**Air-cooled heat sink for a five-module inverter power stage**

**Who needs it and why**
- Builders of motor drives and solar inverters mount five IGBT modules in a row in one cabinet. They need one sink for the whole row.
- Volume: 2,000 a year.

**Cooling**
- 2,000 W continuous, shared equally by the modules.
- Inlet air 40 °C; mounting face at most 100 °C under any module.
- Fans give 600 m³/h at up to 60 Pa across the sink. The duct may run either way; one flat plate closes it.
- The air is dusty and must not pass through the sink to the electronics.

**Size, mass and load**
- At most 600 mm along the row, 260 mm across it and 110 mm high.
- At most 15 kg bare.
- Carries 200 N of modules, busbars and drivers.

**Must fit** (mm from the cabinet frame's centre; X along the row, Y across)
- Modules: centres X = −210, −110, −10, 90, 210, all at Y = −10. Baseplate 62 (X) × 122 (Y); four M5 screws at 50 × 110. Ears 3 or 6.5 thick, washers 2.2.
- Module seats: flat within 0.05 mm per 100 mm, roughness 10 µm or better.
- Terminal supports: two M6 screws 25 apart in X, centred on each of the first four modules, at Y = 90.
- Frame and earth lug, M6: X = ±75 and ±235 at Y = −105; X = −250, −160, −60, 40, 150, 250 at Y = 95; X = ±260 at Y = −80 and 65.
- At least 8 mm of full thread in every hole.
- The earth lug needs bare metal.

**Cost**
- At most €220 each at this volume, with tooling under €20,000.

## Design

**What the brief comes down to**

The five baseplates reach from X = −241 to 241, and the frame screws go out to X = ±260 and Y = −105. With 10 mm of metal beyond those screws, and the sink centred on the frame, the face is 540 × 230 mm. This plate has to stay flat, spread 400 W from each module, keep dust out and hold 42 screws.

**1. Blow across the row**

Air along the row would allow one narrow profile, simply cut to length. At the brief's limits, 260 mm wide and 110 mm high, about 0.0174 m² stays open between fins. Then 600 m³/h means 9.6 m/s, and one velocity head is ½ × 1.1 × 9.6² ≈ 51 Pa. Entry, friction and exit cost at least two heads, so the fans' 60 Pa is not enough. The last module would also sit in air warmed by the other four.

Across the row the open area is 0.0324 m². The speed is 5.1 m/s and the velocity head 14.5 Pa. Two heads make about 29 Pa, and every module gets fresh air. The channels therefore run along the 230 mm side.

**2. Get 540 mm of width from an ordinary press**

A single comb 540 mm wide and 100 mm high needs a press that takes a 549 mm circle, which few do. Three other ways are open:

- **Fins bonded into a grooved plate.** This means 72 fins a sink, 144,000 a year, each with a joint in the heat path. It loses on cost.
- **Two separate sinks.** They can't meet in the middle, because the third module spans X = −41 to 21. Parting them beyond that module makes one at least 291 mm wide and the other at most 249 mm. That takes two dies, or one wider die with 42 mm of profile to spare, and either way leaves a gap to seal against dust.
- **Two equal extrusions welded into one plate.** Each is 270 mm wide and fits a 289 mm circle, including milling stock.

I take the third. The section is symmetric, so one die makes both halves. That serves the cost target.

**3. Join them without a step, a leak or a thermal break**

The seam passes under the third module, so it must conduct like the plate and survive milling. Friction stir welding adds no filler and doesn't melt the metal. Arc welding would bring filler, pores and more distortion.

The tool presses down hard, and a separate backing bar would have to be slid in between 85 mm fins for every weld. Each half therefore has a 5.5 mm wall at its joint edge. The two walls stand back to back, support the weld root and carry the force to the anvil. Together they take 11 mm of the 540 mm width from the air.

The stirred metal is 13.5 mm deep in a 15 mm base. Below it the faces touch but are not joined. The bending modulus at the seam is 13.5²/15² = 81% of the plate's.

As a severe case, put the 200 N load and the sink's 131 N weight at mid-span between the end screws. The moment is 331 × 0.52/4 = 43 N·m. Over a modulus of about 6,900 mm³ that is 6 MPa, against about 75 MPa assumed for the softened weld.

**4. Let the screws and the mass set the base**

Through holes would let dusty air in, so all 42 are blind. A normal hole is tapped 12 mm and drilled 13.5 mm deep. In a 15 mm base that leaves a 1.5 mm floor. A 20 mm base over the same fins would add 540 × 230 × 5 mm³, or 1.7 kg, and take the sink to 15.1 kg, over the limit.

After the tap's lead and the mouth chamfer, M5 holes have 10.6 mm of full thread and M6 holes 10.3 mm. With the washers, M5 × 14 screws enter 8.8 mm through 3 mm ears. M5 × 18 screws enter 9.3 mm through 6.5 mm ears.

**5. Live with one screw in the weld**

A terminal support needs an M6 hole at X = 2.5, whose thread crosses the joint line by 0.5 mm. Moving the seam would mean unequal halves and a second die, or two wider halves and more metal. Instead this hole is tapped 11 mm and drilled 12.5 mm deep, so 1 mm of stirred metal seals it from the open joint below. It keeps 9.3 mm of full thread.

The supports are tightened to 5 N·m, about 5/(0.2 × 0.006) = 4.2 kN. I estimate that the soft thread yields at about 6.3 kN, still to be tested.

**6. Pack in as much fin as the die allows**

Each half has 36 fins, 85 mm high at 6.9 mm pitch. They taper from 2 mm at the root to 1.8 mm at the tip; thinner ones are hard to fill in a die this wide. The gap averages 5 mm, so height to gap is 17, already steep for an extrusion. Using the full 110 mm height would put it at 19.

The 74 channels offer about 2.98 m². Taking 25 W/m²K and a fin efficiency of 0.77, the rise over the air is 2,000/(25 × 2.98 × 0.77) = 35 K. The air itself warms by 11 K, so the outlet end runs about 46 K over inlet before the local rise under each module. A 10 mm pitch would leave 2.1 m² and reach 60 K on the same sum, with nothing left for that local rise.

Fin tips and walls end in one plane, so a flat duct plate closes every channel.

**7. Leave it bare**

Aluminium 6063-T6 extrudes into thin fins and conducts heat well. The sink gets no coating: the earth lug needs bare metal, and a finish would only add cost.

**Making it**

- **Both halves:** hot extruded, stretched and aged, with 1.5 mm of stock on the face. Fin roots have 0.8 mm radii and tips 0.5 mm. Bars are cut to 1,490 mm.
- **Seam:** one weld pass per pair of bars. The pin enters and leaves in 38 mm crop ends, so no exit hole lands in a sink.
- **Slices:** six of 231 mm from each panel, so one weld serves six sinks. Each end is then milled by 0.5 mm with the fin tips held against chatter.
- **Face and holes:** the face is milled after welding, which removes the tool track and the bow. Drilling and tapping follow in the same clamping, so the third module's holes keep their pattern across the seam.
- **Bought parts:** none. Modules, screws, washers and thermal grease are the customer's.

**Order of assembly**

1. Check two bars for twist and bent fins; degrease the joint faces.
2. Stand the left bar on the anvil, fins down.
3. Push the right bar against it until the seam closes, and clamp from the sides and above.
4. Weld, cut off the crop ends and saw the slices.
5. Mill the ends, then the face; break its outer edges by 0.5 mm, drill and tap.
6. Deburr, wash, gauge the threads, probe the flatness and cover the face with film.

**Check against the brief**

| Target | Verdict |
|---|---|
| 600 × 260 × 110 mm | Met: 540 × 230 × 100 mm |
| 15 kg | Met: 13.4 kg (21,600 mm² section × 230 mm × 2.7 g/cm³) |
| Face at most 100 °C | To be tested: about 86 °C at the outlet end before the local rise under a module, which may add at most 14 K and has to be worked out before the die is ordered |
| 600 m³/h at 60 Pa | To be tested: about 29 Pa estimated |
| No dust through the sink | To be tested: every hole is blind, with at least 1 mm of closed metal under it, but the weld must prove tight |
| 200 N | Met on static stress: about 6 MPa at the seam |
| Screw positions | Met as drawn |
| 8 mm of full thread | Met: 9.3 mm at the worst hole |
| Flatness and roughness | To be tested on each milled face |
| Bare metal at the earth lug | Met |
| €220, tooling €20,000 | Not costed: tooling, profile, weld and machining need quotes before release; one die, six sinks per weld, one set-up for face and holes, and no coating serve it |

**Weak spots still open**

- The unjoined faces under the weld act as a notch. Fatigue under vibration is to be tested.
- The support screw in the weld has soft thread and a narrow window: it should enter 9 to 9.5 mm. Standard M6 screws of 12 to 16 mm vary by ±0.35 mm in length, so the buyer must be asked for screws selected by length, and to agree to the 5 N·m; neither is settled yet. Other M6 screws may enter 9 to 10 mm.
- The M5 holes at X = 15 are close enough to the weld that their thread strength needs testing too.

design.py (build123d, millimetres) builds the pieces and their assembly, and ends with product, the parts list, where each made piece names the folder of its shop programs. Its other words: bodies: what moves as one, the first standing still; joins: how the copies of a body hold; order: each copy with the way it comes from, and how far; part_of: the larger machine; carries: the load of its use; yearly: how many are made in a year; spec: the ratings, loads, sizes and flows of such a product.

FILE: design.py
"""IGBT heat sink: two bars of one extruded comb, friction stir welded side by side, sliced, milled and tapped."""
from build123d import *


# Extruded comb; x runs from the seam outward, the air along y
HALF_WIDTH = 270
LENGTH = 230
HEIGHT = 100
BASE = 15
WALL = 5.5  # the two at the seam butt over their whole height and back the weld's root
WELD_DEPTH = 13.5  # stirred, below the finished face
FINS = 36
FIN_PITCH = 6.9
FIN_ROOT, FIN_TIP = 2, 1.8  # fins of 1.5 would not fill a die this wide
FIN_HEIGHT = HEIGHT - BASE
ROOT_R = 0.8
TIP_R = 0.5
EDGE_BREAK = 0.5

# Blind tapped holes, their flat floors
# Screws enter at least 1.5 d and at most 10 (9.5 on the seam); modules take M5 x 14 on ears of 3, M5 x 18 on 6.5
THREAD_PITCH = {5: 0.8, 6: 1.0}  # ISO metric coarse
TAP_DRILL = {5: 4.2, 6: 5.1}  # within the minor diameters of class 6H
THREAD_DEPTH = 12  # includes the tap's lead of 1.5 pitches
SEAM_THREAD_DEPTH = 11  # the hole on the seam ends above the weld's root, sealed from the air side
CHIP_ROOM = 1.5  # drilled beyond the tap
MOUTH = 0.2  # chamfer beyond the thread

# Five seats for 122 x 62 x 17 IGBT modules (module 17): M5 at 110 x 50
MODULE_X = (-210, -110, -10, 90, 210)
MODULE_Y = -10
MODULE_SPAN_X = 50
MODULE_SPAN_Y = 110

# M6 pairs behind the first four seats, for terminal supports, their use
# One falls in the softer metal of the weld, so the supports are tightened to 5 N m
SUPPORT_SPAN = 25
SUPPORT_Y = 90

# M6 round the rim: one for the earth lug alone, the others for the cabinet frame, their use
FRONT_X, FRONT_Y = (-235, -75, 75, 235), -105
BACK_X, BACK_Y = (-250, -160, -60, 40, 150, 250), 95
END_X, END_Y = (-260, 260), (-80, 65)

LEFT, RIGHT = -1, 1
ALLOY = "aluminium 6063-T6"

MODULE_HOLES = [(x + i * MODULE_SPAN_X / 2, MODULE_Y + j * MODULE_SPAN_Y / 2)
                for x in MODULE_X for i in (-1, 1) for j in (-1, 1)]
SUPPORT_HOLES = [(x + i * SUPPORT_SPAN / 2, SUPPORT_Y) for x in MODULE_X[:-1] for i in (-1, 1)]
RIM_HOLES = ([(x, FRONT_Y) for x in FRONT_X] + [(x, BACK_Y) for x in BACK_X]
             + [(x, y) for x in END_X for y in END_Y])
HOLES = {5: MODULE_HOLES, 6: SUPPORT_HOLES + RIM_HOLES}


def thread_depth(x):
    """How deep a hole at x is tapped."""
    return SEAM_THREAD_DEPTH if abs(x) < WALL else THREAD_DEPTH


def tapped_holes(d):
    """The room of all blind holes of thread d."""
    core = TAP_DRILL[d]
    with BuildPart() as holes:
        for x, y in HOLES[d]:
            thread = thread_depth(x)
            floor = thread + CHIP_ROOM
            with BuildSketch(Plane((x, y, HEIGHT), x_dir=(1, 0, 0), z_dir=(0, -1, 0))):
                Polygon((0, 0), (0, -floor), (core / 2, -floor), (core / 2, -thread),
                        (d / 2, -thread), (d / 2, -MOUTH), (d / 2 + MOUTH, 0), align=None)
            revolve(axis=Axis((x, y, 0), (0, 0, 1)))
    return holes.part


def comb(face_stock=0):
    """The extrusion's symmetric section: base, two walls and tapered fins."""
    with BuildSketch() as section:
        with Locations((0, FIN_HEIGHT)):
            Rectangle(HALF_WIDTH, BASE + face_stock, align=Align.MIN)
        with Locations((0, 0), (HALF_WIDTH - WALL, 0)):
            Rectangle(WALL, FIN_HEIGHT, align=Align.MIN)
        with Locations((HALF_WIDTH / 2, 0)), GridLocations(FIN_PITCH, 0, FINS, 1):
            Polygon((-FIN_TIP / 2, 0), (FIN_TIP / 2, 0),
                    (FIN_ROOT / 2, FIN_HEIGHT), (-FIN_ROOT / 2, FIN_HEIGHT), align=None)
        roots = section.vertices().group_by(Axis.Y)[1]
        fillet(roots.filter_by_position(Axis.X, WALL / 2, HALF_WIDTH - WALL / 2), ROOT_R)
        fillet(section.vertices().group_by(Axis.Y)[0], TIP_R)
    return section.sketch


def half(side):
    """One half of the machined weldment, its origin under the middle of the seam."""
    section = comb()
    holes = [tapped_holes(d) for d in HOLES]
    with BuildPart() as piece:
        with BuildSketch(Plane((0, 0, 0), x_dir=(side, 0, 0), z_dir=(0, -side, 0))):
            add(section)
        extrude(amount=LENGTH / 2, both=True)
        rim = piece.faces().sort_by(Axis.Z)[-1].edges()
        chamfer(rim.filter_by(lambda edge: side * edge.center().X > WALL), EDGE_BREAK)
        add(holes, mode=Mode.SUBTRACT)
    return piece.part


def make_left_half():
    return half(LEFT)


def make_right_half():
    return half(RIGHT)


if __name__ == "__main__":
    left_half = make_left_half()
    right_half = make_right_half()
    assembly = Compound(children=[
        Location((0, 0, 0)) * left_half,  # Left half-1
        Location((0, 0, 0)) * right_half,  # Right half-1
    ])

product = {
    "name": "Friction stir welded IGBT heat sink",
    "yearly": 2000,
    "part_of": "power inverter",
    "pieces": {
        "Left half": {"folder": "left_half", "material": ALLOY, "finish": "aluminium"},
        "Right half": {"folder": "right_half", "material": ALLOY, "finish": "aluminium"},
    },
    "bodies": {"sink": ["Left half-1", "Right half-1"]},
    # Butt weld from the face along two long bars, the closed seam walls on the anvil
    # The pin enters and leaves in the panel's crop ends; the sinks are sawn from it afterwards
    "joins": [["Left half-1", "Right half-1", "stir"]],
    "order": [{"put": ["Left half-1"]}, {"put": ["Right half-1"], "from": [1, 0, 0], "travel": 40}],
    "carries": [{"on": ["Left half-1", "Right half-1"], "newtons": 200}],  # modules, bars and drivers
    "spec": {
        "size": [2 * HALF_WIDTH, LENGTH, HEIGHT],
        "grams": 13400,
        "watts_lost": 2000,
        "cooling": "AF",  # forced air, 5 m/s in the channels
        # The middle seat spans the seam, two holes in each half, and is listed on the left one
        "mates": [["Left half-1" if x < 0 else "Right half-1", "sink 17", [x, MODULE_Y, HEIGHT], [0, 0, 1]]
                  for x in MODULE_X],
    },
}
